**Hot-swap AC power supply, 650 W, for a 1U network switch**

**Who and why**
- Network operators run two supplies side by side in each switch. A technician must be able to change one while the other carries the load.
- 40,000 a year.

**Output and input**
- 12 V at up to 54 A and 5 V standby at up to 3 A, together at most 650 W.
- 100 to 240 V, 50/60 Hz, through an IEC 60320 C14 inlet.
- Insulation to IEC 62368-1.

**Handling**
- Swapped without tools. Thumb release at 5 to 20 N.
- Must not release while the cord is plugged in.
- Withdrawal pull up to 150 N.
- The cord stays in against a 50 N tug. Our packed cord has a plug body 16 mm wide and a 9 mm boot. Other C13 plugs, up to 21 x 31 mm with rounded corners, should fit and be held too.
- Mains, output and fault shown at the front.
- At most 1.1 kg.
- At most 55 mm out of the bay's mouth, cord excluded.

**Air**
- Enters at the connector end at up to 40 °C, leaves at the front, and warms by 20 °C at most. Dry, indoor, continuous duty.

**The bay (fixed)**
- Case 50.5 x 40.5 mm, ±0.3, reaching 311 mm behind the mouth. Inside the bay only the catch may stand proud.
- Catch slot in the right wall, 4.8 to 12.5 mm behind the mouth, 3 mm deep, level with the case's underside.
- Key at the rear of the floor: 10 mm wide, 9 mm long, 2.5 mm high, centred 18 mm from the left. An upturned module must be refused.
- Card-edge connector: board 1.6 mm thick, 44.9 mm wide, underside 5 mm above the case's, reaching 11 mm past the case. Slot 1.6 x 8 mm, 20.8 mm from the case's left side. Twelve contacts for each 12 V pole.

**Shop and suppliers**
- Sheet-metal, moulding and electronics assembly in house. Suppliers for castings, machining, extrusions, springs, wire, films, foams, boards, fans and finishes.

## Design

Positions: x from the case's left side, y back from the cover's front edge, z up from the underside, in mm. The bay's mouth is at y = 4.

## What the brief asks of the hardware

- **Current.** 54 A over twelve contacts is 4.5 A each. At 90 % efficiency on 100 V the inlet takes 650 / 0.9 / 100 = 7.2 A, within a C14's 10 A.
- **Heat.** That leaves about 70 W of loss. For a 20 °C rise the air flow must be 70 / (1.13 × 1005 × 20) = 3.1 l/s. I aim for 15 °C, which is 4.1 l/s.
- **Hands.** 150 N on the handle, 50 N on the plug, and a thumb on the release.

## Decisions

**1. The fan goes at the front, ahead of the board.** A fan at the rear would fill the height just where the board must pass out to the connector. So the fan lies at y 31 to 87 and the board starts at y 91. The fan runs on the shared 12 V, so it keeps turning in a dead unit and no hot air is drawn back through it. Whenever the 12 V is off, a 12 V winding of the standby converter runs it at a third of its speed, for about 1 l/s. Each supply has its own diode. If the fan stands still for 10 s in standby, the converter switches off. This winding, the diodes and the cut-off aren't in the model yet.

**2. A 40 mm fan in a 40.5 mm case.** Between two 0.8 sheets there is only 38.9. A 38 mm fan would fit, but has 90 % of the face, and 40 mm is the common size with the wider choice. Instead, base and cover each have a window of 35.4 x 56.6, and the frame's R5 corners pass the edges with about 0.2 to spare. The fan is a bought counter-rotating pair, 56 long, rated 550 Pa and 26 CFM (12 l/s) free. Two foam baffles close the 8 mm gap beside it and press it against the cover's left wall.

**3. Two nested steel channels.** A flat lid would need screw flanges turned in over the board, in the way of parts going in from above. Nested walls cost 0.9 a side and leave 47.1 inside. Sheet of 0.8 puts about 0.43 kg in the two channels. At 1.2 they would gain 0.22 kg and take an estimated 0.95 kg module past 1.1 kg.

**4. Control circuits stand upright.** The control and standby boards are 30 high and 56 and 95 long. Laid flat they would use (56 + 95) × 30 / 44.9 = 101 mm of board length. Upright, with their headers, they take about 6 mm of width. Tabs in the cover end 0.6 above them and catch them in a drop.

**5. Live heat sinks behind film.** Both sinks are cut from one aluminium extrusion and tied to the primary's return. The longer one carries 11.5 + 7.5 + 3 = 22 W on about 155 cm². At 40 W/m²K that is some 35 °C above the air. It stands 1.3 from the steel wall, too near for a live part, so a 0.25 polyester liner runs under the board and up both walls, and a second film lies under the roof, above the sinks.

**6. A leaf-spring latch that the plug blocks.** The latch is one hardened 420 stainless strip, riveted inside the right wall.
- The tooth stands 2.0 proud under the cover's skirt, with a ramp behind and a square edge in front.
- The spring is 14 x 1 and bends over about 27 mm, up to the first rivet's head. With its preload it turns about 0.082 rad: 256,000 × 0.082 / (27 × 66) = 12 N at the thumb. Stress at the rivet is 12 × 80 / 2.33 = 410 MPa.
- A leaf of the same thickness that ended ahead of the fan would have some 8 mm to bend in, about 13 behind the tooth, so it would turn 2.3 / 13 = 0.18 rad. That is 200,000 × 0.18 / 16, over 2,000 MPa.
- The faceplate stops the foot after 3.0 mm. The tooth, nearer the spring, has then moved 2.2 to 2.3, so it clears by at least 0.2.
- The grip's shank stands at x 48.3, right beside a 21 mm plug body. Release needs 3 to 4 mm of movement there, so any plug body over 15 mm wide prevents it.

**7. An upright handle.** A handle across the face would cover the inlet. The loop is 34 high and its grip is 7 x 4. At 150 N, a 30 mm span gives 30 MPa with stiff ends and 60 MPa with free ones, against about 100 for conditioned PA6-GF30 at 23 °C; the warmer outlet air is still to be allowed for. Two 2.9 screws from behind take 75 N each.

**8. A strap for the cord.** A releasable tie, 200 x 4.8, is threaded through an eye on the faceplate above the inlet. It runs over the plug, closes round the cord behind it and is drawn tight by hand. With no cord in, it lies rolled up above the plug's place. A spring wire with an arm on each side would need to be 24 wide outside to clear a 21 mm plug, and the handle is in the way.
- I take the packed cord's plug to end at y −42. Round a plug 31 high, the loop then needs 2 × (40 + 19) + 16 + 12 = 146, and the tie closes on up to 157.
- At 50 N each strand carries 25 N, and the tie is rated 220 N. The eye's bar is 12 x 1.8 over a 5.1 span: 50 × 5.1 / 4 / 6.5 = 10 MPa, even with free ends.
- The eye stays 0.3 above the largest plug.

**9. Stop and key.** An ear of the floor meets the bay's mouth. An off-centre keyway, 11 x 10, passes the bay's key; an upturned module meets it with its cover.

## Making it at 40,000 a year

- **Base, cover, rear panel:** progressive dies. One thickness, one 0.8 bend radius, reliefs at the bends, and drawn collars that give M3 three and a half turns.
- **Latch:** stamped and bent soft at 1.5 times its thickness, then hardened.
- **Faceplate and grip (PC-ABS), handle (PA6-GF30):** injection moulded. Slides form the faceplate's insert holes, peg and strap eye, and the handle's feet. The grip is moulded onto the latch.
- **Liners and baffles:** steel-rule dies.
- **Heat sinks:** extruded, sawn, drilled and tapped.
- **Boards:** the main board has four layers of heavy copper for the 54 A.
- **Bought:** fan, inlet, cord strap, semiconductors, chokes, transformer, capacitors, headers, lamps and fasteners. The fan's plug has a 2.5 pitch and the lamps' 2.0, so neither fits the other's header.

## Assembly

1. Swage six standoffs and press the earth stud into the base. Rivet on the latch with its grip.
2. Lay in the liner.
3. Screw the chips to the heat sinks; fit sinks, heavy parts and upright boards to the main board. Lower it in and drive six screws.
4. Fit inserts, handle, inlet and lamp board to the faceplate. Lower it in and screw it from below.
5. Fix the earth lead and connect the mains, fan and lamp leads. Drop in the fan, slip the baffles onto the leads and push them down beside it.
6. Fit roof film and rear panel to the cover. Lower it on and drive the top and side screws.
7. Thread the strap through its eye and close it.

## Check against the brief

| Target | Verdict |
|---|---|
| 12 V 54 A, 5 V 3 A, 100 to 240 V | To be tested |
| IEC 62368-1 insulation | To be tested |
| Case 50.5 x 40.5, 311 behind the mouth | Met at nominal size; only the tooth stands proud inside the bay; ±0.3 to be measured on bent cases |
| Catch slot, key and card edge | Met at nominal size: tooth 2.0 in a slot 3 deep, keyway 11 x 10 for a key 10 x 9, board 44.9 x 1.6. The board's contacts aren't drawn yet |
| Upturned module refused | Met: the key, 2.5 high, strikes the cover's rear edge |
| Swap without tools | Met: latch, handle and strap work by hand. A swap while the other supply carries the load is to be tested |
| Release 5 to 20 N | 12 N calculated; to be tested |
| No release with the cord in | Calculated for plug bodies over 15 mm wide; to be tested with the packed cord, which stops the grip only about 1 mm short of release. The side play of plug and bay must first be taken off that; if it uses it up, the tooth must stand farther out and the faceplate let the foot move as much farther |
| 150 N pull | Handle calculated for 23 °C; faceplate and its three screws to be tested, and the latch too, for a pull without release |
| Cord held at 50 N | Strap and eye calculated, for plugs up to 21 x 31; to be tested with the packed cord and the largest plug |
| Plugs up to 21 x 31 fit | Not met once tolerances count: with R3 corners the largest plug clears shank and handle by only 0.05, and its underside touches the grip's ledge. That leaves nothing for tolerances: ledge and latch foot must sit lower in front of the faceplate, the handle's upper foot be slimmer, and the shank be placed anew with the packed cord in mind |
| Three signals at the front | Met: three lamps |
| 1.1 kg | About 0.95 kg estimated for the pieces drawn, without the boards' small parts; to be weighed |
| 55 mm out of the mouth | Met with the strap rolled up: 50.4 at its farthest. Round the packed cord its head reaches 4 + 42 + 6.4 = 52.4, to be checked on the cord |
| Air rise 20 °C | 3 to 4 l/s estimated, 3.1 needed, so the low end misses; open until the pressure drop is worked out and the flow tested |
| Continuous duty, air at 40 °C | Not shown: part temperatures and the life of fan and capacitors are to be worked out |

**Weak spots: the second lies outside the brief, the others must be settled before release**
- The strap suits plugs that end no farther out than y −44.6. Beyond that its head passes the 55 mm, and beyond y −47 the tie is too short. The brief sets no length, so the buyer must name the longest plug; past these limits the cord must be held another way.
- The handle's upper foot is 8.2 wide, and a plug with sharp corners would rub on it.
- The front vents total about 390 mm², half the fan's open ring, because inlet and lamps share the face. If the flow stays under 3.1 l/s, the faceplate needs more open area.
- In standby the shared 12 V may be off. With the fan at a stand I estimate up to 129 °C at the standby converter's clamp in 40 °C air, and common FR4 board is rated to about 130 °C. That is why the converter runs the fan itself. A third of the speed takes 12 / 27 = 0.44 W, and I allow 1 W. The converter's load then grows from 15 to 16 W, and the clamp's rise in still air from 89 to 95 °C. Air at about 1 m/s should halve that, for some 88 °C. This circuit needs drawing, then measuring.

To the buyer: release waits for that measurement, because of the fire risk.

design.py (build123d, millimetres) builds the pieces and their assembly, and ends with product, the parts list, where each made piece names the folder of its shop programs. Its other words: bodies: what moves as one, the first standing still; joins: how the copies of a body hold; joints: a tree, each at 0 in the pose drawn; flexible: thin and springy; stops: copies that meet at the end of a range; cables: drawn only; order: each copy with the way it comes from, and how far; show: about six seconds of the product at work; part_of: the larger machine; in_place: wound, tied or threaded where it sits; limbs: a latch, tab or flap that bends as part of its piece; yearly: how many are made in a year; spec: the ratings, loads, sizes and flows of such a product; tools: tool points with their payload. Part 1 of 2:

FILE: design.py
"""650 W hot-swap mains supply for a 1U switch: 12 V 54 A and 5 V standby. Air enters at the card edge and leaves at the handle."""
from math import cos, radians, sin

from build123d import *


# Case: x runs from the left wall, y from the cover's front edge, z from the underside
WIDTH, HEIGHT, LENGTH = 50.5, 40.5, 315
MID = WIDTH / 2
T, R = 0.8, 0.8  # sheet and inside bend radius
BEND = T + R
INSET = T + 0.1  # base, rear panel and faceplate sit inside the cover with play
INSIDE = INSET + T  # inner face of the base's walls
RELIEF, SET_BACK = 1, 0.5  # width of a bend relief, and how far it reaches past the bend
SKIRT_Z = 2.4  # lower edge of the cover's walls
WALL_Z, LIP_Z = 37.5, 3  # the base's walls keep the cover's edges off leads and liner; its rear lips end 2 under the board
STOP_X, STOP_Y = WIDTH + 2, 4  # an ear of the floor meets the bay's mouth
KEYWAY_X, KEYWAY_L = (12.5, 23.5), 10  # takes the bay's key, which an upturned cover strikes
LEFT_WALLS, RIGHT_WALL = [(12, 26), (92, 302)], (18, 302)  # from y to y
SIDE_Z, LEFT_SCREWS, RIGHT_SCREWS = 14, (19, 98, 296), (76, 296)
SINK_D, SINK_HOLE = 4.6, 3.4  # countersinks of the side screws
COLLAR_H = 1  # drawn collars, which give three and a half turns of M3
FACE_SCREW_X, FACE_SCREW_Y = (MID - 12.5, MID + 12.5), 4
FLOOR_SCREW_X = 15.5
DIMPLE_D, DIMPLE_H, M3_HOLE = 5, 0.65, 3.2
SEAM_Y, SEAM_L, SEAM_W, SEAM_H, SEAM_NOTCH = 92.7, 44, 1.2, 0.4, (2.2, 1.2)
CARD_X = 44.1  # middle of the upright boards, and of the tabs over them
TAB_WINDOWS, TAB_WINDOW = [(164.4, 0.4), (295.6, 2)], (4.2, 9.5)  # front edge and corner radius; size
TAB_W, TAB_L, TAB_ANGLE = 2.4, 3.6, 40
PANEL_Z, EAR_Z, EAR_L, EAR_SCREW = (8.6, 39.5), 38.7, 12, (308.5, 24)  # the rear panel begins 2 over the board; its ears end under the cover's bends
GRILLE_HOLE, GRILLE_PITCH, GRILLE_COUNT = (4.5, 4.7), (5.4, 5.6), (8, 5)
STUD_AT, STUD_HEAD = (20, 21), 4  # earth stud

# Fan: standard 40 mm frame, holes on a 32 mm square; its round corners pass the windows' edges up to a frame of 40.3
FAN, FAN_R, FAN_HOLES, FAN_BORE = 40, 5, 32, 38
FAN_X, FAN_Y, FAN_Z = 20.85, 31, HEIGHT / 2
FAN_FRONT, FAN_L = 24, 56  # length of the outlet stage, and of both
FAN_FLANGE, FAN_POCKET, FAN_BARREL = 2.6, 14.8, 21.3
FAN_HUB, FAN_MOTOR = 21, (20, 30)
FAN_SIDE = FAN_X + FAN / 2
FAN_WINDOW, FAN_WINDOW_AT = (35.4, FAN_L + 0.6), (FAN_X, FAN_Y + FAN_L / 2)
BAFFLE_Y, BAFFLE_T, BAFFLE_SQUEEZE = (53, 79), 8, (1.4, 1.3)
LEAD, CORE, MAINS_Z, LAMP_WIRES_Z = 2.2, 1, 24, 35  # mains leads and thin wires pass the baffles apart

# Faceplate
RIM_Y, FACE_Y, BACK_Y, RIM = -1.2, -0.6, 1.7, 1.6
BOSS_Y, BOSS_W, BOSS_H, RIB, INSERT_D = 8, 8, 4.2, 1.3, 4
SILL, PEG_AT, PEG_D, PEG_HOLE = 1.8, (33, 4.8), 3, 3.4  # under the inlet; the peg takes the plug's pull
VENT, VENT_PITCH, VENT_FIRST = (5.1, 6.4), (6.1, 7.4), (4.7, 32.3)
LEGEND_X = 11  # the vents leave a land beside the lamps
LAMP_X, LAMP_Z, LAMP_COLLAR, LAMP_HOLE = 4.2, (19, 12.7, 6.4), 6, 3.2
LAMP_BOSS, LAMP_PILOT, LAMP_SCREW_HOLE = 4.5, (1.7, 5.5), 2.5
LAMP_BOARD_Y, LAMP_BOARD, LAMP_SCREW = 6, ((1.8, 11.3), (3, 24.5)), (8.6, 12.7)
LAMP_PADS_AT, CORE_PADS = (6.5, 22.8), (-3, -1, 1, 3)  # the four wires of the lamps, and of the fan
LED_Y, LED_PITCH, LED_LEAD = 4.2, 2.54, 0.5

# Inlet: IEC 60320 C14, on its side
INLET_X, INLET_Z, INLET_Y = FACE_SCREW_X[1], 17.5, -3
INLET_FLANGE, INLET_BODY, RECESS, RECESS_DEPTH = (20.4, 30.5), (18.7, 26.7), (16.3, 24.25), 18
PIN, PIN_SPAN, PIN_OFF, PIN_L, EARTH_LEAD, TERMINAL_L = (4, 2), 14, 4, 13, 3, 7

# Handle
HANDLE_X, HANDLE_Z, HANDLE_H, HANDLE_REACH = 23.3, 20.6, 34, 27.4
HANDLE_W, HANDLE_TOP_W, HANDLE_TOP_H, HANDLE_T, HANDLE_R = 7, 8.2, 6.5, 4, 3.5
HANDLE_FOOT, HANDLE_FOOT_L, HANDLE_PILOT = 6.4, 9, 2.4
HANDLE_SCREWS = (HANDLE_FOOT / 2 - HANDLE_H / 2, HANDLE_H / 2 - HANDLE_FOOT / 2)

# Cord strap: a bought tie, threaded through an eye above the inlet
EYE_W, EYE_Y, EYE_Z = 12, -4.8, (33.3, HEIGHT)  # clears a C13 plug's body of 21 x 31
EYE_SLOT_Y, EYE_SLOT_Z = -3, (34.3, 39.4)
STRAP_W, STRAP_T, STRAP_R, STRAP_HEAD = 4.8, 1.2, 3, (6, 4.6, 6.4)
STRAP_PATH = [(0, -45), (-8.6, -45), (-8.6, -2.1), (8.6, -2.1), (8.6, -43.2), (-6.8, -43.2), (-6.8, -8), (6.8, -8), (6.8, -36)]  # rolled up above the plug's place

# Latch
LEAF_T, LEAF_R, LEAF_X = 1, 1.5, WIDTH - INSIDE  # the leaf lies on the base's right wall
FOLD = LEAF_T + LEAF_R
FOLD_X = LEAF_X - FOLD  # where its foot starts to bend up
LEAF_Y, LEAF_Z, LEAF_ROOT, LATCH_SWING = (18.5, 71), 18, 54, 3.2
RIVET_Y, RIVET_Z, RIVET_D, RIVET_HEAD = (58, 66.5), 11, 2.5, 3.8
LEAF_SET = 0.8  # degrees that the leaf is bent further outward than it sits
FOOT_Z, FOOT_END, FOOT_X, NOSE_X, NOSE_Y = 1, 29, 41, 43.5, -9
GATE_X, GATE_Z = FOOT_X - (LEAF_ROOT - BACK_Y) * radians(LATCH_SWING) - 0.1, FOOT_Z + LEAF_T + 0.25  # the faceplate guides and stops the foot
TOOTH_Y, TOOTH_X = (9, 16.5), WIDTH + 2
BLADE_X, BLADE_Y, KEY_Y, KEY_D = (45.6, 49.8), -26, (-22, -13), 1.5  # what the grip is moulded on
GRIP_Z, LEDGE_Z, SHANK_Z, PADDLE_Z = 0, FOOT_Z + LEAF_T, 10, 16
LEDGE_X, SHANK_X, GRIP_Y = 44.6, 48.3, -4.5  # ledge and shank leave room for a C13 plug's body of 21 x 31
GRIP_CORE = (BLADE_X[1], 51.4), (-26, -22), (GRIP_Z, 8.5)  # pocket from below
FLARE_Y, PADDLE_X, PADDLE_Y, PADDLE_T, TIP_Y = -16, 53.5, -23.5, 2.2, -31

# Main board and what stands on it
PCB, BOARD_Z = 1.6, 5
BOARD_TOP = BOARD_Z + PCB
BOARD_X, BOARD_Y = (2.8, WIDTH - 2.8), 91
PITCH, KEY_X, EDGE_L, KEY_SLOT = 2.54, 20.8, 11, (1.6, 8)  # card edge
POSTS, POST_D, POST_FLARE, POST_BODY = [(7, 96), (43.5, 108.5), (43.5, 146), (7, 217.5), (7, 309), (43.5, 309)], 4.2, 5, 5.4
LINER_T, LINER_Y, LINER_WALL_Y, LINER_Z = 0.25, (BOARD_Y, 280), 100.5, 38.5  # the walls begin well ahead of the live heat sink
ROOF_X, ROOF_Y = (INSIDE, 41.5), (95, LINER_Y[1])  # film over the live parts
SINK_X, SINK_W, SINK_H, SPINE, FIN, FIN_PITCH = 16, 13, 31, 4.5, 1, 3
FINS, EAVES, EAVE_W, HEEL = (3, 5), 3, 6, 1.5  # fins under and over the chips' screws; fins over the chips; the foot stands back from their pads
CHIP_Z, SCREW_GAP, SINK_SCREW_X = 16, 4, 9
PFC_SINK, PFC_CHIPS, PFC_FEET = (103.5, 167.5), (132, 150, 162), (112, 156)  # from y to y; bridge, switch, diode; screws
LLC_SINK, LLC_CHIPS, LLC_FEET = (224, 247.5), (230, 241.5), (228.5, 243)
BRIDGE_T, TAB_T, LEG_X = 3.5, 2.6, 2.6
FILTER_AT, BOOST_AT, TRANSFORMER_AT = (34.5, 122.7), (32, 153), (20.5, 264)
BULK_AT, BULK_D, BULK_H = [(26.7, 183.5), (26.7, 209.5)], 25, 25  # a can 2 too long still leaves its vent 5 of room
HEADER_X, HEADER_PINS, HEADER_Z = 41, 10, 4
HEADER_Y = [156, 184.5, 212.5, 254.5, 254.5 + HEADER_PINS * PITCH]  # first pins
CARD_H, CONTROL_Y, STANDBY_Y = 30, (153.5, 209.5), (210, 305)
CARD_BACK = CARD_X + PCB / 2
MAINS_PLUG_AT, FAN_PLUG_AT, LAMP_PLUG_AT = (35.5, 96.5), (285.9, 25.5), (298.3, 25.5)  # x, y on the main board; y, height on the standby board
FAN_PLUG, LAMP_PLUG = (2.5, 7.5), (2, 6.5)  # pitch and height of JST XH and JST PH, so that neither lead fits the other's header

# Leads of the large parts, as (x, y, diameter) about each part's origin
BRIDGE_LEADS = [(LEG_X, (i - 1.5) * 2 * PITCH, 1.1) for i in range(4)]
MOSFET_LEADS = [(LEG_X, -PITCH, 0.9), (LEG_X + 5, 0, 0.9), (LEG_X, PITCH, 0.9)]
DIODE_LEADS = MOSFET_LEADS[::2]
FILTER_LEADS = [(x, y, 1.2) for x in (-7.5, 7.5) for y in (-5, 5)]
BOOST_LEADS = [(0, y, 1.2) for y in (-9, 9)]
BULK_LEADS = [(5, 0, 1.7), (-5, 0, 1.7)]
TRANSFORMER_LEADS = [(-5, -12, 1.1), (5, -12, 1.1), *[(x + dx, 12, 2.5) for x in (-10.5, 0, 10.5) for dx in (-2.25, 2.25)]]
HEADER_LEADS = [(0, i * PITCH, 0.7) for i in range(HEADER_PINS)]
LEAD_PLAY, LEAD_L = 0.3, PCB + 1.2
LARGE_PARTS = {
    "D1": ((SINK_X, PFC_CHIPS[0]), BRIDGE_LEADS), "Q1": ((SINK_X, PFC_CHIPS[1]), MOSFET_LEADS), "D2": ((SINK_X, PFC_CHIPS[2]), DIODE_LEADS),
    "Q2": ((SINK_X, LLC_CHIPS[0]), MOSFET_LEADS), "Q3": ((SINK_X, LLC_CHIPS[1]), MOSFET_LEADS),
    "L1": (FILTER_AT, FILTER_LEADS), "L2": (BOOST_AT, BOOST_LEADS), "T1": (TRANSFORMER_AT, TRANSFORMER_LEADS),
    "C5": (BULK_AT[0], BULK_LEADS), "C13": (BULK_AT[1], BULK_LEADS),
    **{f"J{i + 3}": ((HEADER_X, y), HEADER_LEADS) for i, y in enumerate(HEADER_Y)},
}
SINK_SCREWS = [(SINK_SCREW_X, y) for y in PFC_FEET + LLC_FEET]

CUT = Mode.SUBTRACT
UP, DOWN = (Align.CENTER, Align.CENTER, Align.MIN), (Align.CENTER, Align.CENTER, Align.MAX)


def block(xs, ys, zs, mode=Mode.ADD):
    """A box between two values on each axis."""
    with Locations((min(xs), min(ys), min(zs))):
        Box(abs(xs[1] - xs[0]), abs(ys[1] - ys[0]), abs(zs[1] - zs[0]), align=(Align.MIN,) * 3, mode=mode)


def patch(xs, ys, mode=Mode.ADD):
    """A rectangle between two values on each axis."""
    with Locations((min(xs), min(ys))):
        Rectangle(abs(xs[1] - xs[0]), abs(ys[1] - ys[0]), align=(Align.MIN,) * 2, mode=mode)


def across(y):
    """The x-z plane at y; it faces the front."""
    return Plane.XZ.offset(-y)


def side(x, y, z, way):
    """A place on a side wall, whose z points left (-1) or right (1)."""
    return Location((x, y, z), (0, 90 * way, 0))


def channel(x0, x1, back, rim, t=T, r=R):
    """The section of a bent channel, from the outside of its back to its rims."""
    with BuildSketch() as section:
        with Locations(((x0 + x1) / 2, rim)):
            RectangleRounded(x1 - x0, 2 * abs(rim - back), r + t)
            RectangleRounded(x1 - x0 - 2 * t, 2 * abs(rim - back) - 2 * t, r, mode=CUT)
        patch((x0, x1), (back, rim), Mode.INTERSECT)
    return section.sketch


def dimple(place):
    """A dimpled screw seat; place lies on the outer face and points outward."""
    with Locations(place * Pos(0, 0, -T)):
        Cone(DIMPLE_D / 2, DIMPLE_D / 2 + DIMPLE_H, DIMPLE_H, align=DOWN)
    with Locations(place):
        Cone(DIMPLE_D / 2, DIMPLE_D / 2 + DIMPLE_H, DIMPLE_H, align=DOWN, mode=CUT)
        Cylinder(M3_HOLE / 2, T + DIMPLE_H, align=DOWN, mode=CUT)


def collars(places):
    """Drawn collars, tapped M3; the places lie on the outer face and point outward."""
    with Locations(*places):
        Cylinder((3 + T) / 2, T + COLLAR_H, align=DOWN)
        Cylinder(3 / 2, T + COLLAR_H, align=DOWN, mode=CUT)


def side_screws(inset):
    return [side(inset, y, SIDE_Z, -1) for y in LEFT_SCREWS] + [side(WIDTH - inset, y, SIDE_Z, 1) for y in RIGHT_SCREWS]


def ear_screws(inset):
    return [side(inset, *EAR_SCREW, -1), side(WIDTH - inset, *EAR_SCREW, 1)]


FACE_SCREWS = [Location((x, FACE_SCREW_Y, HEIGHT)) for x in FACE_SCREW_X] + [Location((FLOOR_SCREW_X, FACE_SCREW_Y, 0), (180, 0, 0))]
STUD = Location((*STUD_AT, 0), (180, 0, 0))
RIVETS = [side(WIDTH - INSET, y, RIVET_Z, 1) for y in RIVET_Y]


def make_base():
    edge = INSET + BEND + SET_BACK  # the floor's edge where it has no wall
    (front0, front1), (rear0, rear1) = LEFT_WALLS
    with BuildPart() as base:
        with BuildSketch(across(0)):
            add(channel(INSET, WIDTH - INSET, 0, WALL_Z))
        extrude(amount=BEND - LENGTH)
        for ys in (0, front0), (front1, rear0), (rear1, LENGTH):
            block((0, edge), ys, (0, WALL_Z), CUT)
        for ys in (0, RIGHT_WALL[0]), (RIGHT_WALL[1], LENGTH):
            block((WIDTH - edge, WIDTH), ys, (0, WALL_Z), CUT)
        block((INSET, edge), (front1 + RELIEF, rear0 - RELIEF), (0, T))  # ledge under the fan
        block((WIDTH - edge, WIDTH - INSET), (0, RIGHT_WALL[0] - RELIEF), (0, T))  # root of the stop
        block((WIDTH - INSET, STOP_X), (0, STOP_Y), (0, T))
        with BuildSketch(Plane.YZ.offset(edge)):  # rear lips
            add(channel(0, LENGTH, 0, LIP_Z))
            patch((0, LENGTH - BEND), (0, LIP_Z), CUT)
        extrude(amount=WIDTH - 2 * edge)
        block(KEYWAY_X, (LENGTH - KEYWAY_L, LENGTH), (0, LIP_Z), CUT)
        with BuildSketch():
            with Locations(FAN_WINDOW_AT):
                RectangleRounded(*FAN_WINDOW, T / 2)
            with Locations(PEG_AT):
                Circle(PEG_HOLE / 2)
        extrude(amount=T, mode=CUT)
        with Locations(*[Location((*at, 0), (180, 0, 0)) for at in POSTS]):
            CounterSinkHole(POST_D / 2, POST_FLARE / 2, T, 90)
        with Locations(STUD):
            CounterSinkHole(3 / 2, STUD_HEAD / 2, T, 90)
        dimple(FACE_SCREWS[2])
        collars(side_screws(INSET))
        with Locations(*RIVETS):
            CounterSinkHole(RIVET_D / 2 + 0.05, RIVET_HEAD / 2, T, 90)
    return base.part


def make_cover():
    with BuildPart() as cover:
        with BuildSketch(across(0)):
            add(channel(0, WIDTH, HEIGHT, SKIRT_Z))
        extrude(amount=-LENGTH)
        for z, mode in (HEIGHT - T, Mode.ADD), (HEIGHT, CUT):  # the seam behind the fan is a shallow bead
            with BuildSketch(Plane.XY.offset(z)):
                with Locations((MID, SEAM_Y)):
                    Rectangle(SEAM_L + 2 * SEAM_H, SEAM_W + 2 * SEAM_H)
            extrude(amount=-SEAM_H, taper=45, mode=mode)
        with Locations((0, SEAM_Y, HEIGHT), (WIDTH, SEAM_Y, HEIGHT)):
            Box(2 * SEAM_NOTCH[0], SEAM_NOTCH[1], 2 * SEAM_NOTCH[0], mode=CUT)
        with BuildSketch(Plane.XY.offset(HEIGHT)):
            with Locations(FAN_WINDOW_AT):
                RectangleRounded(*FAN_WINDOW, T / 2)
            for y, corner in TAB_WINDOWS:
                with Locations((CARD_X, y + TAB_WINDOW[1] / 2)):
                    RectangleRounded(*TAB_WINDOW, corner)
                with Locations((CARD_X, y + TAB_WINDOW[1] / 4)):
                    Rectangle(TAB_WINDOW[0], TAB_WINDOW[1] / 2)
        extrude(amount=-T, mode=CUT)
        for y, _ in TAB_WINDOWS:  # tabs that end 0.6 over the upright boards and catch them in a drop
            with BuildSketch(Plane.YZ.offset(CARD_X - TAB_W / 2)):
                with BuildLine():
                    root = Line((y, HEIGHT - T / 2), (y + SET_BACK, HEIGHT - T / 2))
                    knee = JernArc(root @ 1, (1, 0), R + T / 2, -TAB_ANGLE)
                    PolarLine(knee @ 1, TAB_L, -TAB_ANGLE)
                trace(line_width=T)
            extrude(amount=TAB_W)
        for place in FACE_SCREWS[:2]:
            dimple(place)
        with Locations(*side_screws(0), *ear_screws(0)):
            CounterSinkHole(SINK_HOLE / 2, SINK_D / 2, T, 90)
    return cover.part


def make_rear_panel():
    edge = INSET + BEND + SET_BACK
    with BuildPart() as panel:
        with BuildSketch(Plane.XY.offset(PANEL_Z[0])):
            add(channel(INSET, WIDTH - INSET, LENGTH, LENGTH - EAR_L))
        extrude(amount=EAR_Z - PANEL_Z[0])
        block((edge, WIDTH - edge), (LENGTH - T, LENGTH), (EAR_Z, PANEL_Z[1]))
        with BuildSketch(across(LENGTH)):
            with Locations((MID, sum(PANEL_Z) / 2)), GridLocations(*GRILLE_PITCH, *GRILLE_COUNT):
                RectangleRounded(*GRILLE_HOLE, T / 2)
        extrude(amount=T, mode=CUT)
        collars(ear_screws(INSET))
    return panel.part


def make_liner():
    inner = INSIDE + LINER_T + R
    with BuildPart() as liner:
        with BuildSketch(across(LINER_WALL_Y)):
            add(channel(INSIDE, WIDTH - INSIDE, T, LINER_Z, LINER_T))
        extrude(amount=LINER_WALL_Y - LINER_Y[1])
        block((POSTS[0][0] + POST_D, WIDTH - inner - SET_BACK), (LINER_Y[0], LINER_WALL_Y), (T, T + LINER_T))
        with Locations(*POSTS[1:4]):
            Cylinder(POST_BODY / 2 + 0.1, 2 * T, align=UP, mode=CUT)
    return liner.part


def make_roof_liner():
    with BuildPart() as roof:
        with BuildSketch():
            patch(ROOF_X, ROOF_Y)
            fillet(vertices(), 1)
        extrude(amount=LINER_T)
    return roof.part


def make_baffle():
    """Foam that shuts the way beside the fan, holds the fan against the left wall and the leads against the fan; drawn as cut, which fan and wall squeeze by a quarter."""
    left, right = BAFFLE_SQUEEZE
    with BuildPart() as baffle:
        with BuildSketch(across(0)):
            patch((FAN_SIDE - left, LEAF_X + right), (T, HEIGHT - T))
            patch((LEAF_X - LEAF_T + right / 2, WIDTH), (0, LEAF_Z), CUT)  # room for the leaf and its rivet
            for z, high in (MAINS_Z, LEAD), (LAMP_WIRES_Z, 2 * CORE):
                patch((0, FAN_SIDE + 2 * LEAD), (z - high / 2, z + high / 2), CUT)
            fillet(vertices().sort_by(Axis.Y)[:2] + vertices().sort_by(Axis.Y)[-2:], BEND)
        extrude(amount=-BAFFLE_T)
    return baffle.part

def make_faceplate():
    top, bottom = HEIGHT - T - DIMPLE_H, T + DIMPLE_H
    ribs = (HANDLE_X - HANDLE_W / 2 - RIB / 2, HANDLE_X + HANDLE_W / 2 + RIB / 2)
    with BuildPart() as plate:
        with BuildSketch(across(0)):
            with Locations((MID, (HEIGHT + INSET) / 2)):
                RectangleRounded(WIDTH, HEIGHT - INSET, R)
        extrude(amount=-RIM_Y)
        with BuildSketch(across(0)):
            with Locations((MID, HEIGHT / 2)):
                RectangleRounded(WIDTH - 2 * INSET, HEIGHT - 2 * INSET, R)
        extrude(amount=-BACK_Y)
        with BuildSketch(across(FACE_Y)):  # sunk field inside the rim
            patch((RIM, WIDTH - RIM), (INSET + 1.2, HEIGHT - RIM))
            patch((INLET_X - INLET_FLANGE[0] / 2, WIDTH), (EYE_Z[0], HEIGHT), CUT)
            with Locations(*[(LAMP_X, z) for z in LAMP_Z]):
                Circle(LAMP_COLLAR / 2, mode=CUT)
        extrude(amount=FACE_Y - RIM_Y, mode=CUT)
        with BuildSketch(across(BACK_Y)):  # beam, ribs and bosses on the back
            patch((FACE_SCREW_X[0], ribs[1]), (top - RIB, top))
            patch((FLOOR_SCREW_X, GATE_X - 0.5), (bottom, bottom + SILL))
            for x in ribs:
                patch((x - RIB / 2, x + RIB / 2), (bottom, top))
            patch((FACE_SCREW_X[0] - BOSS_W / 2, ribs[0]), (top - RIB, top))
            for x in FACE_SCREW_X:
                patch((x - BOSS_W / 2, x + BOSS_W / 2), (top - BOSS_H, top))
            patch((FLOOR_SCREW_X - BOSS_W / 2, FLOOR_SCREW_X + BOSS_W / 2), (bottom, bottom + BOSS_H))
        extrude(amount=BACK_Y - BOSS_Y, taper=0.6)
        eye = (INLET_X - EYE_W / 2, INLET_X + EYE_W / 2)
        block(eye, (EYE_Y, RIM_Y), EYE_Z)  # eye of the cord's strap, in front of the top screw's boss
        block(eye, (EYE_SLOT_Y, RIM_Y), EYE_SLOT_Z, CUT)
        with Locations((*PEG_AT, 0.1)):
            Cylinder(PEG_D / 2, bottom + SILL / 2, align=UP)
        with Locations(Location((LAMP_SCREW[0], BACK_Y, LAMP_SCREW[1]), (-90, 0, 0))):  # lamp board's boss
            Cone(LAMP_BOSS / 2 + 0.1, LAMP_BOSS / 2, LAMP_BOARD_Y - BACK_Y, align=UP)
            with Locations((0, 0, LAMP_BOARD_Y - BACK_Y)):
                Hole(LAMP_PILOT[0] / 2, LAMP_PILOT[1])
        with BuildSketch(across(BACK_Y)):
            with Locations(*[(VENT_FIRST[0] + i * VENT_PITCH[0], VENT_FIRST[1] - j * VENT_PITCH[1]) for i in range(3) for j in range(4)]):
                Rectangle(*VENT)
            with Locations((HANDLE_X, HANDLE_Z)), GridLocations(0, VENT_PITCH[1], 1, 3):  # behind the handle
                Rectangle(VENT[0] + 0.6, VENT[1] - 0.6)
            patch((0, LEGEND_X), (0, VENT_FIRST[1] - 1.5 * VENT_PITCH[1] + 0.5), CUT)
            with Locations((LAMP_X, LAMP_Z[0])):
                Circle(LAMP_COLLAR / 2 + 0.5, mode=CUT)
            with Locations((INLET_X, INLET_Z)):
                Rectangle(INLET_BODY[0] + 0.2, INLET_BODY[1] + 0.2)
            with Locations(*[(HANDLE_X, HANDLE_Z + z) for z in HANDLE_SCREWS]):
                Circle(M3_HOLE / 2)
            patch((GATE_X, WIDTH), (0, GATE_Z))
        extrude(amount=BACK_Y - RIM_Y, mode=CUT)
        with Locations(*FACE_SCREWS):  # room for the dimples
            Box(DIMPLE_D + 0.4, 2 * FACE_SCREW_Y, T + DIMPLE_H, align=DOWN, mode=CUT)
        with Locations(*[Location((LAMP_X, RIM_Y, z), (90, 0, 0)) for z in LAMP_Z]):
            CounterSinkHole(LAMP_HOLE / 2, LAMP_COLLAR / 2 - 0.6, BACK_Y - RIM_Y, 90)
        with Locations(*FACE_SCREWS):
            Cylinder(INSERT_D / 2, T + DIMPLE_H + BOSS_H + 0.1, align=DOWN, mode=CUT)
    return plate.part


def make_handle():
    """A loop that stands on the faceplate at y = 0."""
    half, inner = HANDLE_H / 2, HANDLE_H / 2 - HANDLE_T
    with BuildPart() as handle:
        with BuildSketch(Plane.YZ, mode=Mode.PRIVATE) as loop:
            with BuildLine():
                outside = [(1, half), (-HANDLE_REACH, half)]
                inside = [(1, half - HANDLE_FOOT), (-HANDLE_FOOT_L, half - HANDLE_FOOT), (-HANDLE_FOOT_L - 4, inner), (HANDLE_T - HANDLE_REACH, inner)]
                for upper, radius in (outside, HANDLE_R), (inside, 2):
                    FilletPolyline(*upper, *[(y, -z) for y, z in reversed(upper)], radius=radius)
                for way in -1, 1:
                    Line((1, way * half), (1, way * (half - HANDLE_FOOT)))
            make_face()
        extrude(loop.sketch, HANDLE_TOP_W / 2, both=True, taper=0.6)
        fillet(faces().filter_by(Axis.X).edges().filter_by(lambda e: e.center().Y < 0), 0.5)
        split(bisect_by=Plane.XZ)
        for way in -1, 1:  # the grip and lower leg are slimmer than the top
            block((way * HANDLE_W / 2, way * HANDLE_TOP_W), (-HANDLE_REACH, 0), (-half, half - HANDLE_TOP_H), CUT)
        with Locations(*[Location((0, 0, z), (-90, 0, 0)) for z in HANDLE_SCREWS]):
            Hole(HANDLE_PILOT / 2, HANDLE_FOOT_L)
    return handle.part


def make_strap():
    """A releasable tie on its edge, closed; x runs from the inlet's middle."""
    with BuildPart() as strap:
        with BuildSketch():
            with BuildLine():
                FilletPolyline(*STRAP_PATH, radius=STRAP_R)
            trace(line_width=STRAP_T)
        extrude(amount=STRAP_W)
        with Locations((0, STRAP_PATH[0][1] + 0.9, STRAP_W / 2)):  # the head, round both layers
            Box(*STRAP_HEAD)
    return strap.part


def latch_foot():
    """Corners of the latch's flat foot, with its tooth: square toward the front, a ramp toward the rear."""
    edge = FOLD_X - SET_BACK
    return [(FOOT_X, FOOT_END), (FOOT_X, RIM_Y), (NOSE_X, INLET_Y), (NOSE_X, NOSE_Y), (BLADE_X[0], NOSE_Y), (BLADE_X[0], BLADE_Y), (BLADE_X[1], BLADE_Y),
            (BLADE_X[1], TOOTH_Y[0]), (TOOTH_X, TOOTH_Y[0]), (TOOTH_X, TOOTH_Y[0] + 2), (BLADE_X[1], TOOTH_Y[1]),
            (edge, TOOTH_Y[1]), (edge, LEAF_Y[0]), (FOLD_X, LEAF_Y[0]), (FOLD_X, FOOT_END)]


def make_latch():
    with BuildPart() as latch:
        with BuildSketch(Plane.XY.offset(FOOT_Z)):
            Polygon(*latch_foot(), align=None)
            with Locations(*[(sum(BLADE_X) / 2, y) for y in KEY_Y]):
                Circle(KEY_D / 2, mode=CUT)
        extrude(amount=LEAF_T, dir=(0, 0, 1))
        with BuildSketch(across(FOOT_END)):
            add(channel(0, LEAF_X, FOOT_Z, LEAF_Z, LEAF_T, LEAF_R))
            patch((0, FOLD_X), (0, LEAF_Z), CUT)
        extrude(amount=FOOT_END - LEAF_Y[0])
        block((LEAF_X - LEAF_T, LEAF_X), (FOOT_END, LEAF_Y[1]), (FOOT_Z + FOLD + SET_BACK, LEAF_Z))  # the spring
        with BuildSketch(Plane.YZ.offset(LEAF_X)):
            with Locations(*[(y, RIVET_Z) for y in RIVET_Y]):
                Circle(RIVET_D / 2 + 0.05)
        extrude(amount=-LEAF_T, mode=CUT)
    return latch.part


def make_grip():
    """Moulded over the latch's blade: a ledge flush with it, a shank and a thumb paddle that flares outward."""
    heel, toe = Vector(SHANK_X + PADDLE_T / 2 + 0.3, FLARE_Y - 2), Vector(PADDLE_X - PADDLE_T / 2 - 0.4, PADDLE_Y)
    with BuildPart() as grip:
        for left, z0, z1, draft in (LEDGE_X, GRIP_Z, LEDGE_Z, 0), (SHANK_X, LEDGE_Z, SHANK_Z, 1):
            with BuildSketch(Plane.XY.offset(z0)):
                Polygon((left, BLADE_Y - 1.5), (WIDTH - 1, TIP_Y), (PADDLE_X + 0.3, PADDLE_Y - 0.5), (WIDTH, FLARE_Y), (WIDTH, GRIP_Y), (left, GRIP_Y), align=None)
                fillet(vertices().filter_by(lambda v: v.Y < FLARE_Y), 1.2)
                fillet(vertices().group_by(Axis.Y)[-1], 0.5)
            extrude(amount=z1 - z0, taper=draft)
        for z, start, thick in (SHANK_Z, heel, PADDLE_T), (PADDLE_Z, toe + (heel - toe) / 5, PADDLE_T - 0.4):
            with BuildSketch(Plane.XY.offset(z)):
                SlotCenterPoint((start + toe) / 2, toe, thick)
        loft(ruled=True)
        block(*GRIP_CORE, CUT)
        add(make_latch(), mode=CUT)
    return grip.part


def make_heat_sink(span, chips, feet):
    """An extrusion along y; the chips lie on its face at x = 0."""
    levels = [CHIP_Z + way * ((SCREW_GAP + FIN) / 2 + i * FIN_PITCH) for way, count in zip((-1, 1), FINS) for i in range(count)]
    with BuildPart() as sink:
        with BuildSketch(across(0)):
            patch((-SPINE, 0), (HEEL, SINK_H))
            patch((-SINK_W, -HEEL), (0, SPINE))
            for z in levels:
                patch((-SINK_W, EAVE_W if z in levels[-EAVES:] else 0), (z - FIN / 2, z + FIN / 2))
            fillet(vertices(), 0.4)
        extrude(amount=span[0] - span[1])
        with Locations(*[side(0, y - span[0], CHIP_Z, 1) for y in chips], *[Location((SINK_SCREW_X - SINK_X, y - span[0], 0), (180, 0, 0)) for y in feet]):
            Cylinder(3 / 2, SPINE, align=DOWN, mode=CUT)  # M3
    return sink.part


def make_pfc_sink():
    return make_heat_sink(PFC_SINK, PFC_CHIPS, PFC_FEET)


def make_llc_sink():
    return make_heat_sink(LLC_SINK, LLC_CHIPS, LLC_FEET)


def make_main_board():
    with BuildPart() as board:
        with BuildSketch():
            patch(BOARD_X, (BOARD_Y, LENGTH + EDGE_L))
            fillet(vertices(), 1)
            with Locations((KEY_X, LENGTH + EDGE_L)):
                SlotOverall(2 * KEY_SLOT[1], KEY_SLOT[0], rotation=90, mode=CUT)
            with Locations(*POSTS, *SINK_SCREWS):
                Circle(M3_HOLE / 2, mode=CUT)
            for (x, y), leads in LARGE_PARTS.values():
                for dx, dy, d in leads:
                    with Locations((x + dx, y + dy)):
                        Circle((d + LEAD_PLAY) / 2, mode=CUT)
        extrude(amount=PCB)
    return board.part


def make_card(span, headers):
    """An upright board; its x runs forward from its rear end."""
    with BuildPart() as card:
        with BuildSketch():
            patch((0, span[1] - span[0]), (0, CARD_H))
            fillet(vertices(), 1)
            with Locations(*[(span[1] - y - dy, HEADER_Z) for y in headers for _, dy, _ in HEADER_LEADS]):
                Circle((HEADER_LEADS[0][2] + LEAD_PLAY) / 2, mode=CUT)
        extrude(amount=PCB)
    return card.part


def make_control_board():
    return make_card(CONTROL_Y, HEADER_Y[:2])


def make_standby_board():
    return make_card(STANDBY_Y, HEADER_Y[2:])


def make_lamp_board():
    with BuildPart() as board:
        with BuildSketch():
            patch(*LAMP_BOARD)
            fillet(vertices(), 1)
            with Locations(LAMP_SCREW):
                Circle(LAMP_SCREW_HOLE / 2, mode=CUT)
            with Locations(*[(LAMP_X, z) for z in LAMP_Z]), GridLocations(0, LED_PITCH, 1, 2):
                Circle((LED_LEAD + LEAD_PLAY) / 2, mode=CUT)
        extrude(amount=PCB)
    return board.part


# Bought parts

def make_fan_frame():
    """Both stages' frames and the motors between them; the axis is y."""
    with BuildPart() as frame:
        with BuildSketch(across(0)):
            RectangleRounded(FAN, FAN, FAN_R)
        extrude(amount=-FAN_L)
        for y0, y1 in (0, FAN_FRONT), (FAN_FRONT, FAN_L):
            with BuildSketch(across(y0 + FAN_FLANGE)):
                Rectangle(2 * FAN_POCKET, FAN)
                Circle(FAN_BARREL, mode=CUT)
            extrude(amount=y0 - y1 + 2 * FAN_FLANGE, mode=CUT)
        with BuildSketch(across(FAN_FRONT)):  # joint of the two frames
            Rectangle(FAN, FAN)
            RectangleRounded(FAN - 0.6, FAN - 0.6, FAN_R, mode=CUT)
        extrude(amount=0.15, both=True, mode=CUT)
        with Locations((0, FAN_FRONT + FAN_FLANGE + 1.2, 0)), Locations(Plane.XZ), GridLocations(FAN - 5.2, FAN - 5.2, 2, 2):  # slots of the hooks
            Box(5.2, 5.2, 2.4, mode=CUT)
        with BuildSketch(across(0)):
            Circle(FAN_BORE / 2)
            with GridLocations(FAN_HOLES, FAN_HOLES, 2, 2):
                Circle(3.2 / 2)
        extrude(amount=-FAN_L, mode=CUT)
        with BuildSketch(across(FAN_MOTOR[0])):
            Circle(FAN_HUB / 2)
            with PolarLocations((FAN_HUB + FAN_BORE) / 4, 3):
                Rectangle((FAN_BORE - FAN_HUB) / 2 + 1, 1.2)
        extrude(amount=FAN_MOTOR[0] - FAN_MOTOR[1])
        with BuildSketch(across(2)):
            Circle(3 / 2)
        extrude(amount=4 - FAN_L)
    return frame.part


def make_impeller(length, blades, pitch):
    """About z, from 0 to length; pitch is the blades' angle to the axis."""
    with BuildPart() as impeller:
        with Locations((0, 0, length / 2)):
            with PolarLocations(FAN_BORE / 4, blades), Locations(Rot(pitch, 0, 0)):
                Box(FAN_BORE / 2, 0.8, 0.8 * length)
            Cylinder(FAN_BORE / 2 - 0.5, length, mode=Mode.INTERSECT)
            Cylinder(FAN_HUB / 2, length)
            Cylinder(3.06 / 2, length, mode=CUT)
    return impeller.part


def make_inlet():
    """C14 body; its mouth lies at z = 0 and faces +z."""
    w, h = RECESS
    flange = FACE_Y - INLET_Y
    with BuildPart() as inlet:
        with BuildSketch():
            RectangleRounded(*INLET_FLANGE, 1.5)
        extrude(amount=-flange)
        Box(*INLET_BODY, RECESS_DEPTH + 2, align=DOWN)
        for way in -1, 1:  # snap barbs
            with BuildSketch(Plane.YZ):
                y, z = way * INLET_BODY[1] / 2, INLET_Y - BACK_Y
                Polygon((y, z), (y + way * 0.6, z), (y, z - 4), align=None)
            extrude(amount=3, both=True)
        with BuildSketch():
            Rectangle(w, h)
            chamfer(vertices().group_by(Axis.X)[0], 4.7)
            fillet(vertices(), 1.5)
        extrude(amount=-RECESS_DEPTH, mode=CUT)
        with Locations((-PIN_OFF / 2, 0), (PIN_OFF / 2, PIN_SPAN / 2), (PIN_OFF / 2, -PIN_SPAN / 2)):
            Box(*PIN, RECESS_DEPTH + 2, align=DOWN, mode=CUT)
    return inlet.part


def make_inlet_pin(length, terminal):
    with BuildPart() as pin:
        with Locations((0, 0, length - RECESS_DEPTH)):
            Box(*PIN, length + 2, align=DOWN)
        chamfer(edges().group_by(Axis.Z)[-1], 1.4, 0.6)
        with Locations((0, 0, -RECESS_DEPTH - 2)):
            Box(PIN[0], 0.8, terminal, align=DOWN)
    return pin.part


def leads(spots, top=0):
    for x, y, d in spots:
        with Locations((x, y, -LEAD_L)):
            Cylinder(d / 2, LEAD_L + top, align=UP)


def make_bridge():
    with BuildPart() as bridge:
        block((0, BRIDGE_T), (-11, 11), (2, CHIP_Z + 4.5))
        chamfer(edges().filter_by(Axis.X).group_by(Axis.Z)[-1], 3)
        with Locations(side(BRIDGE_T, 0, CHIP_Z, 1)):
            Hole(M3_HOLE / 2)
        leads(BRIDGE_LEADS, 2)
    return bridge.part


def make_to220(spots):
    """A fully moulded TO-220, which needs no insulating pad; the middle leg is set forward."""
    with BuildPart() as chip:
        block((0, TAB_T), (-5, 5), (3.5, CHIP_Z + 3.3))
        block((0, 4.6), (-5, 5), (3.5, CHIP_Z - 3.4))
        with Locations(side(TAB_T, 0, CHIP_Z, 1)):
            Hole(M3_HOLE / 2)
        leads(spots, 3.5)
        for x, y, d in spots:
            if x > LEG_X:
                block((LEG_X, x), (y - 0.3, y + 0.3), (2.9, 3.5))
    return chip.part


def make_choke(size, bore, width, turn, spots):
    """A wound ring that stands on an insulating foot; turn = 0 lays its axis along x."""
    with BuildPart() as choke:
        with Locations(Rot(0, 0, turn) * Pos(0, 0, size / 2 + 1) * Rot(0, 90, 0)):
            Cylinder(size / 2, width)
            Cylinder(bore / 2, width, mode=CUT)
        fillet(edges().filter_by(GeomType.CIRCLE), 3)
        Box(width, size - 4, 1.5, rotation=(0, 0, turn), align=UP)
        leads(spots)
    return choke.part


def make_bulk_capacitor():
    with BuildPart() as can:
        Cylinder(BULK_D / 2, BULK_H, align=UP)
        fillet(edges().filter_by(GeomType.CIRCLE), 1)
        leads(BULK_LEADS)
    return can.part


def make_transformer():
    with BuildPart() as transformer:
        with Locations((0, 0, 2)):
            Box(32, 22, 25, align=UP)  # PQ32/25 core
        with Locations((0, 0, 6)):
            Cylinder(27 / 2, 16, align=UP)  # windings
        with BuildSketch():  # the winder's foot, which takes the secondary's copper strips
            Rectangle(32, 28)
            chamfer(vertices().group_by(Axis.Y)[0], 5)
        extrude(amount=2)
        leads(TRANSFORMER_LEADS)
    return transformer.part


def make_header():
    d = HEADER_LEADS[0][2]
    with BuildPart() as header:
        block((-PITCH / 2, PITCH / 2), (-PITCH / 2, (HEADER_PINS - 0.5) * PITCH), (0, PITCH))
        leads(HEADER_LEADS, HEADER_Z + d / 2)
        with Locations(*[side(0, y, HEADER_Z, 1) for _, y, _ in HEADER_LEADS]):
            Cylinder(d / 2 - 0.02, CARD_BACK - HEADER_X + 0.8, align=UP)
    return header.part


def make_led():
    with BuildPart() as led:
        Cylinder(3 / 2, 5.2, align=UP)
        fillet(edges().sort_by(Axis.Z)[-1], 1.45)
        Cylinder(3.8 / 2, 1, align=UP)
        with GridLocations(LED_PITCH, 0, 2, 1):
            Box(LED_LEAD, LED_LEAD, 4, align=DOWN)
    return led.part


def cross_recess(z, span, depth):
    for turn in 0, 90:
        with BuildSketch(Plane.XZ.rotated((0, 0, turn))) as wing:
            Polygon((-span / 2, z), (-span / 8, z - depth), (span / 8, z - depth), (span / 2, z), align=None)
        extrude(wing.sketch, span / 9, both=True, mode=CUT)


def make_pan_screw(d, length, head, high):
    with BuildPart() as screw:
        Cylinder(head / 2, high, align=UP)
        fillet(edges().sort_by(Axis.Z)[-1], high / 2)
        Cylinder(d / 2, length, align=DOWN)
        cross_recess(high, d, 0.7 * high)
    return screw.part


def make_flush_screw(length, head, high):
    """M3 with an undercut countersunk head, for thin sheet."""
    with BuildPart() as screw:
        Cone(head / 2 - high, head / 2, high, align=DOWN)
        Cylinder(3 / 2, length, align=DOWN)
        cross_recess(0, 0.55 * head, 1.4)
    return screw.part


def make_rivet():
    with BuildPart() as rivet:
        Cone(RIVET_D / 2, RIVET_HEAD / 2, (RIVET_HEAD - RIVET_D) / 2, align=DOWN)
        Cylinder(RIVET_D / 2, T + LEAF_T, align=DOWN)
        with Locations((0, 0, -T - LEAF_T)):
            Cylinder(RIVET_HEAD / 2, 1, align=DOWN)
    return rivet.part

def make_standoff():
    with BuildPart() as post:
        Cone(POST_FLARE / 2, POST_D / 2, (POST_FLARE - POST_D) / 2, align=UP)  # as swaged
        Cylinder(POST_D / 2, T, align=UP)
        with Locations((0, 0, T)):
            Cylinder(POST_BODY / 2, BOARD_Z - T, align=UP)
        Hole(3 / 2)
    return post.part


def make_stud():
    with BuildPart() as stud:
        Cone(3 / 2, STUD_HEAD / 2, (STUD_HEAD - 3) / 2, align=DOWN)
        Cylinder(3.08 / 2, T, align=DOWN)  # ribs that bite into the sheet
        Cylinder(3 / 2, 6, align=DOWN)
    return stud.part


def make_sleeve(outer, bore, high, align=UP):
    with BuildPart() as sleeve:
        Cylinder(outer / 2, high, align=align)
        Hole(bore / 2)
    return sleeve.part

def make_lug():
    with BuildPart() as lug:
        Cylinder(6 / 2, 0.8, align=UP)
        block((0, 6), (-1.5, 1.5), (0, 0.8))
        Cylinder(M3_HOLE / 2, 0.8, align=UP, mode=CUT)
        with Locations(side(5.5, 0, 1.7, 1)):
            Cylinder(3.4 / 2, 5, align=UP)
    return lug.part


def make_nut():
    with BuildPart() as nut:
        with BuildSketch():
            RegularPolygon(5.5 / 2, 6, major_radius=False)
            Circle(3 / 2, mode=CUT)
        extrude(amount=2.4)
    return nut.part


def on_card(span):
    return Plane((CARD_BACK, span[1], BOARD_TOP), x_dir=(0, -1, 0), z_dir=(-1, 0, 0)).location


if __name__ == "__main__":
    inlet_at = Location((INLET_X, INLET_Y, INLET_Z), (90, 0, 0))
    pan6, pan8 = (make_pan_screw(3, length, 5.6, 2.4) for length in (6, 8))
    mosfet, can, header, led, baffle = make_to220(MOSFET_LEADS), make_bulk_capacitor(), make_header(), make_led(), make_baffle()
    side_screw, face_screw, rivet = make_flush_screw(4, SINK_D, 0.6), make_flush_screw(5, 6, DIMPLE_H), make_rivet()
    post, insert, line_pin = make_standoff(), make_sleeve(INSERT_D, 3, 4, DOWN), make_inlet_pin(PIN_L, TERMINAL_L)
    handle_screw = make_pan_screw(2.9, 9.5, 5.5, 2.4)
    chip_faces = zip(PFC_CHIPS + LLC_CHIPS, (BRIDGE_T, TAB_T, TAB_T, TAB_T, TAB_T))
    assembly = Compound(children=[
        Location((0, 0, 0)) * make_base(),  # Base-1
        Location((0, 0, 0)) * make_cover(),  # Cover-1
        Location((0, 0, 0)) * make_rear_panel(),  # Rear panel-1
        Location((0, 0, 0)) * make_faceplate(),  # Faceplate-1
        Location((0, 0, 0)) * make_liner(),  # Liner-1
        Location((0, 0, HEIGHT - T - LINER_T)) * make_roof_liner(),  # Roof liner-1
        Location((0, 0, 0)) * make_latch(),  # Latch-1
        Location((0, 0, 0)) * make_grip(),  # Latch grip-1
        *[Location((0, y, 0)) * baffle for y in BAFFLE_Y],  # Baffle
        Location((HANDLE_X, FACE_Y, HANDLE_Z)) * make_handle(),  # Handle-1
        Location((INLET_X, 0, EYE_SLOT_Z[0])) * make_strap(),  # Cord strap-1
        Location((FAN_X, FAN_Y, FAN_Z)) * make_fan_frame(),  # Fan-1
        Location((FAN_X, FAN_Y + 1, FAN_Z), (-90, 0, 0)) * make_impeller(FAN_MOTOR[0] - 1.5, 4, 45),  # Outlet impeller-1
        Location((FAN_X, FAN_Y + FAN_MOTOR[1] + 0.5, FAN_Z), (-90, 0, 0)) * make_impeller(FAN_L - FAN_MOTOR[1] - 1.5, 5, -35),  # Intake impeller-1
        inlet_at * make_inlet(),  # Inlet-1
        *[inlet_at * Pos(PIN_OFF / 2, way * PIN_SPAN / 2) * line_pin for way in (1, -1)],  # Inlet pin
        inlet_at * Pos(-PIN_OFF / 2, 0) * make_inlet_pin(PIN_L + EARTH_LEAD, TERMINAL_L + 1),  # Inlet earth pin-1
        Location((0, 0, BOARD_Z)) * make_main_board(),  # Main board-1
        on_card(CONTROL_Y) * make_control_board(),  # Control board-1
        on_card(STANDBY_Y) * make_standby_board(),  # Standby board-1
        Location((0, LAMP_BOARD_Y + PCB, 0), (90, 0, 0)) * make_lamp_board(),  # Lamp board-1
        *[Location((LAMP_X, LED_Y, z), (90, 0, 90)) * led for z in LAMP_Z[:2]],  # Status lamp
        Location((LAMP_X, LED_Y, LAMP_Z[2]), (90, 0, 90)) * led,  # Fault lamp-1
        Location((SINK_X, PFC_SINK[0], BOARD_TOP)) * make_pfc_sink(),  # PFC heat sink-1
        Location((SINK_X, LLC_SINK[0], BOARD_TOP)) * make_llc_sink(),  # LLC heat sink-1
        Location((SINK_X, PFC_CHIPS[0], BOARD_TOP)) * make_bridge(),  # Bridge rectifier-1
        Location((SINK_X, PFC_CHIPS[1], BOARD_TOP)) * mosfet,  # Boost MOSFET-1
        Location((SINK_X, PFC_CHIPS[2], BOARD_TOP)) * make_to220(DIODE_LEADS),  # Boost diode-1
        *[Location((SINK_X, y, BOARD_TOP)) * mosfet for y in LLC_CHIPS],  # Primary MOSFET
        Location((*FILTER_AT, BOARD_TOP)) * make_choke(24, 8, 14, 90, FILTER_LEADS),  # Filter choke-1
        Location((*BOOST_AT, BOARD_TOP)) * make_choke(29, 10, 15, 0, BOOST_LEADS),  # Boost choke-1
        *[Location((x, y, BOARD_TOP)) * can for x, y in BULK_AT],  # Bulk capacitor
        Location((*TRANSFORMER_AT, BOARD_TOP)) * make_transformer(),  # Transformer-1
        *[Location((HEADER_X, y, BOARD_TOP)) * header for y in HEADER_Y],  # Header
        *[side(SINK_X + t, y, BOARD_TOP + CHIP_Z, 1) * pan8 for y, t in chip_faces],  # Chip screw
        *[Location((x, y, BOARD_Z), (180, 0, 0)) * pan6 for x, y in SINK_SCREWS],  # Sink screw
        *[Location((x, y, 0)) * post for x, y in POSTS],  # Standoff
        *[Location((x, y, BOARD_TOP)) * pan6 for x, y in POSTS],  # Board screw
        *[place * side_screw for place in side_screws(0) + ear_screws(0)],  # Side screw
        *[place * face_screw for place in FACE_SCREWS],  # Face screw
        *[place * Pos(0, 0, -T - DIMPLE_H) * insert for place in FACE_SCREWS],  # Insert
        *[place * rivet for place in RIVETS],  # Rivet
        *[Location((HANDLE_X, BACK_Y, HANDLE_Z + z), (-90, 0, 0)) * handle_screw for z in HANDLE_SCREWS],  # Handle screw
        Location((LAMP_SCREW[0], LAMP_BOARD_Y + PCB, LAMP_SCREW[1]), (-90, 0, 0)) * make_pan_screw(2.2, 6.5, 4.2, 1.8),  # Lamp screw-1
        STUD * make_stud(),  # Earth stud-1
        *[Location((*STUD_AT, z)) * make_sleeve(6, M3_HOLE, 0.5) for z in (T, T + 1.3)],  # Toothed washer
        Location((*STUD_AT, T + 0.5)) * make_lug(),  # Earth lug-1
        Location((*STUD_AT, T + 1.8)) * make_nut(),  # Earth nut-1
    ])


def copies(name, first, last):
    return [f"{name}-{i}" for i in range(first, last + 1)]


def put(names, way, travel):
    return {"put": names, "from": way, "travel": travel}


def lead(d, finish, *points):
    """A lead through the given (place, direction) pairs."""
    return {"d": d, "finish": finish, "through": [["case", list(at), list(way)] for at, way in points]}


def m3(male, z0, z1):
    return [{"male": male, "d": 3, "pitch": 0.5, "from": [0, 0, z0], "to": [0, 0, z1]}]


LEFT, RIGHT, FRONT, REAR, BELOW, ABOVE = [-1, 0, 0], [1, 0, 0], [0, -1, 0], [0, 1, 0], [0, 0, -1], [0, 0, 1]
TERMINAL_Y = INLET_Y + RECESS_DEPTH + 2 + TERMINAL_L - 1
WAY_X = [FAN_SIDE + LEAD * k for k in (0.5, 1.5)]  # leads and bundles lie along the fan
RUN_Z = (32, LAMP_WIRES_Z)
RUN_X, OVER_CARD = CARD_BACK + 2 * CORE, BOARD_TOP + CARD_H + 1.5  # the bundles run behind the upright boards and cross their edge
FAN_UNIT = "counter-rotating fan 40 x 56 12 V 12 W 26 CFM 550 Pa, corners R5"
INLET_UNIT = "IEC 60320 C14 snap-in inlet 250 V 10 A"
CHIPS = ["Bridge rectifier-1", "Boost MOSFET-1", "Boost diode-1", *copies("Primary MOSFET", 1, 2)]
HEAVY = ["Filter choke-1", "Boost choke-1", *copies("Bulk capacitor", 1, 2), "Transformer-1"]
LAMPS = ["Status lamp-1", "Status lamp-2", "Fault lamp-1"]
SHEET = {"material": "galvanised steel DX51D", "finish": "zinc steel"}


def mains_lead(finish, pin_z, way_x, plug_x):
    return lead(LEAD, finish, ((INLET_X + PIN_OFF / 2, TERMINAL_Y, pin_z), REAR), ((43.3, FAN_Y + 2, pin_z), REAR), ((way_x, BAFFLE_Y[0] - 2, MAINS_Z), REAR),
                ((way_x, FAN_Y + FAN_L, MAINS_Z), REAR), ((plug_x, MAINS_PLUG_AT[1], BOARD_TOP + 10), BELOW))


def cores(colours, start, spread, way, bends, run_z, plug_at, plug):
    """Four thin wires with reinforced insulation, side by side at each end and bundled between, to a plug on the standby board."""
    y, z, (pitch, high) = plug_at[0], BOARD_TOP + plug_at[1], plug
    pins = [y - (i - 1.5) * pitch for i in range(4)]
    path = [*bends, (RUN_X, LINER_WALL_Y, run_z), (RUN_X, y - 32, run_z), (RUN_X, y - 20, OVER_CARD), (CARD_X - 6, y - 14, OVER_CARD)]
    bundle = [Vector(i, 0, k) * CORE / 2 for i in (1, -1) for k in (1, -1)]
    return [lead(CORE, f"{colour} rubber", (Vector(start) + Vector(spread) * pad, way), *[(Vector(at) + place, REAR) for at in path],
                 ((CARD_X - high - 6.5, pin, z + 2), BELOW), ((CARD_X - high, pin, z), RIGHT)) for colour, pad, place, pin in zip(colours.split(), CORE_PADS, bundle, pins)]


product = {
    "name": "650 W hot-swap AC power supply",
    "yearly": 40000,
    "part_of": "1U network switch",
    "pieces": {
        "Base": {"folder": "base", **SHEET},
        "Cover": {"folder": "cover", **SHEET},
        "Rear panel": {"folder": "rear_panel", **SHEET},
        "Faceplate": {"folder": "faceplate", "material": "PC-ABS V0", "finish": "black plastic"},
        "Handle": {"folder": "handle", "material": "PA6-GF30 V0", "finish": "black plastic"},
        "Latch": {"folder": "latch", "material": "stainless steel 420", "finish": "black steel"},
        "Latch grip": {"folder": "grip", "material": "PC-ABS V0", "finish": "black plastic"},
        "Cord strap": {"bought": "releasable cable tie 200 x 4.8, closes on up to 50 mm, 220 N", "finish": "black plastic", "grams": 1.5, "flexible": True},
        "Liner": {"folder": "liner", "material": "PET", "finish": "black plastic", "flexible": True},  # a flame-retardant grade, as is the foam
        "Roof liner": {"folder": "roof_liner", "material": "PET", "finish": "black plastic", "flexible": True},
        "Baffle": {"folder": "baffle", "material": "foam", "finish": "dark grey foam"},
        "PFC heat sink": {"folder": "pfc_sink", "material": "aluminium 6063-T6", "finish": "aluminium"},
        "LLC heat sink": {"folder": "llc_sink", "material": "aluminium 6063-T6", "finish": "aluminium"},
        "Main board": {"folder": "main_board", "material": "FR4", "finish": "green"},
        "Control board": {"folder": "control_board", "material": "FR4", "finish": "green"},
        "Standby board": {"folder": "standby_board", "material": "FR4", "finish": "green"},
        "Lamp board": {"folder": "lamp_board", "material": "FR4", "finish": "black"},
        "Fan": {"bought": FAN_UNIT, "material": "PBT-GF30 V0", "finish": "black plastic", "grams": 66},
        "Outlet impeller": {"bought": FAN_UNIT, "material": "PBT-GF30 V0", "finish": "black plastic", "grams": 11},
        "Intake impeller": {"bought": FAN_UNIT, "material": "PBT-GF30 V0", "finish": "black plastic", "grams": 13},
        "Inlet": {"bought": INLET_UNIT, "material": "PA6 V0", "finish": "black plastic", "grams": 6},
        "Inlet pin": {"bought": INLET_UNIT, "material": "brass C260", "finish": "nickel", "grams": 1},
        "Inlet earth pin": {"bought": INLET_UNIT, "material": "brass C260", "finish": "nickel", "grams": 1},
        "Status lamp": {"bought": "LED 3", "finish": "#17301c plastic"},
        "Fault lamp": {"bought": "LED 3", "finish": "#38260f plastic"},
        "Bridge rectifier": {"bought": "bridge rectifier GBU 600 V 25 A, 11.5 W", "finish": "black plastic", "grams": 4},
        "Boost MOSFET": {"bought": "MOSFET TO-220F 600 V 60 mOhm, 7.5 W", "finish": "black plastic", "grams": 2},
        "Boost diode": {"bought": "SiC diode TO-220F 600 V 6 A, 3 W", "finish": "black plastic", "grams": 2},
        "Primary MOSFET": {"bought": "MOSFET TO-220F 600 V 180 mOhm, 2.5 W", "finish": "black plastic", "grams": 2},
        "Filter choke": {"bought": "common-mode choke 2 x 4 mH 10 A, 24 x 14", "finish": "copper", "grams": 28},
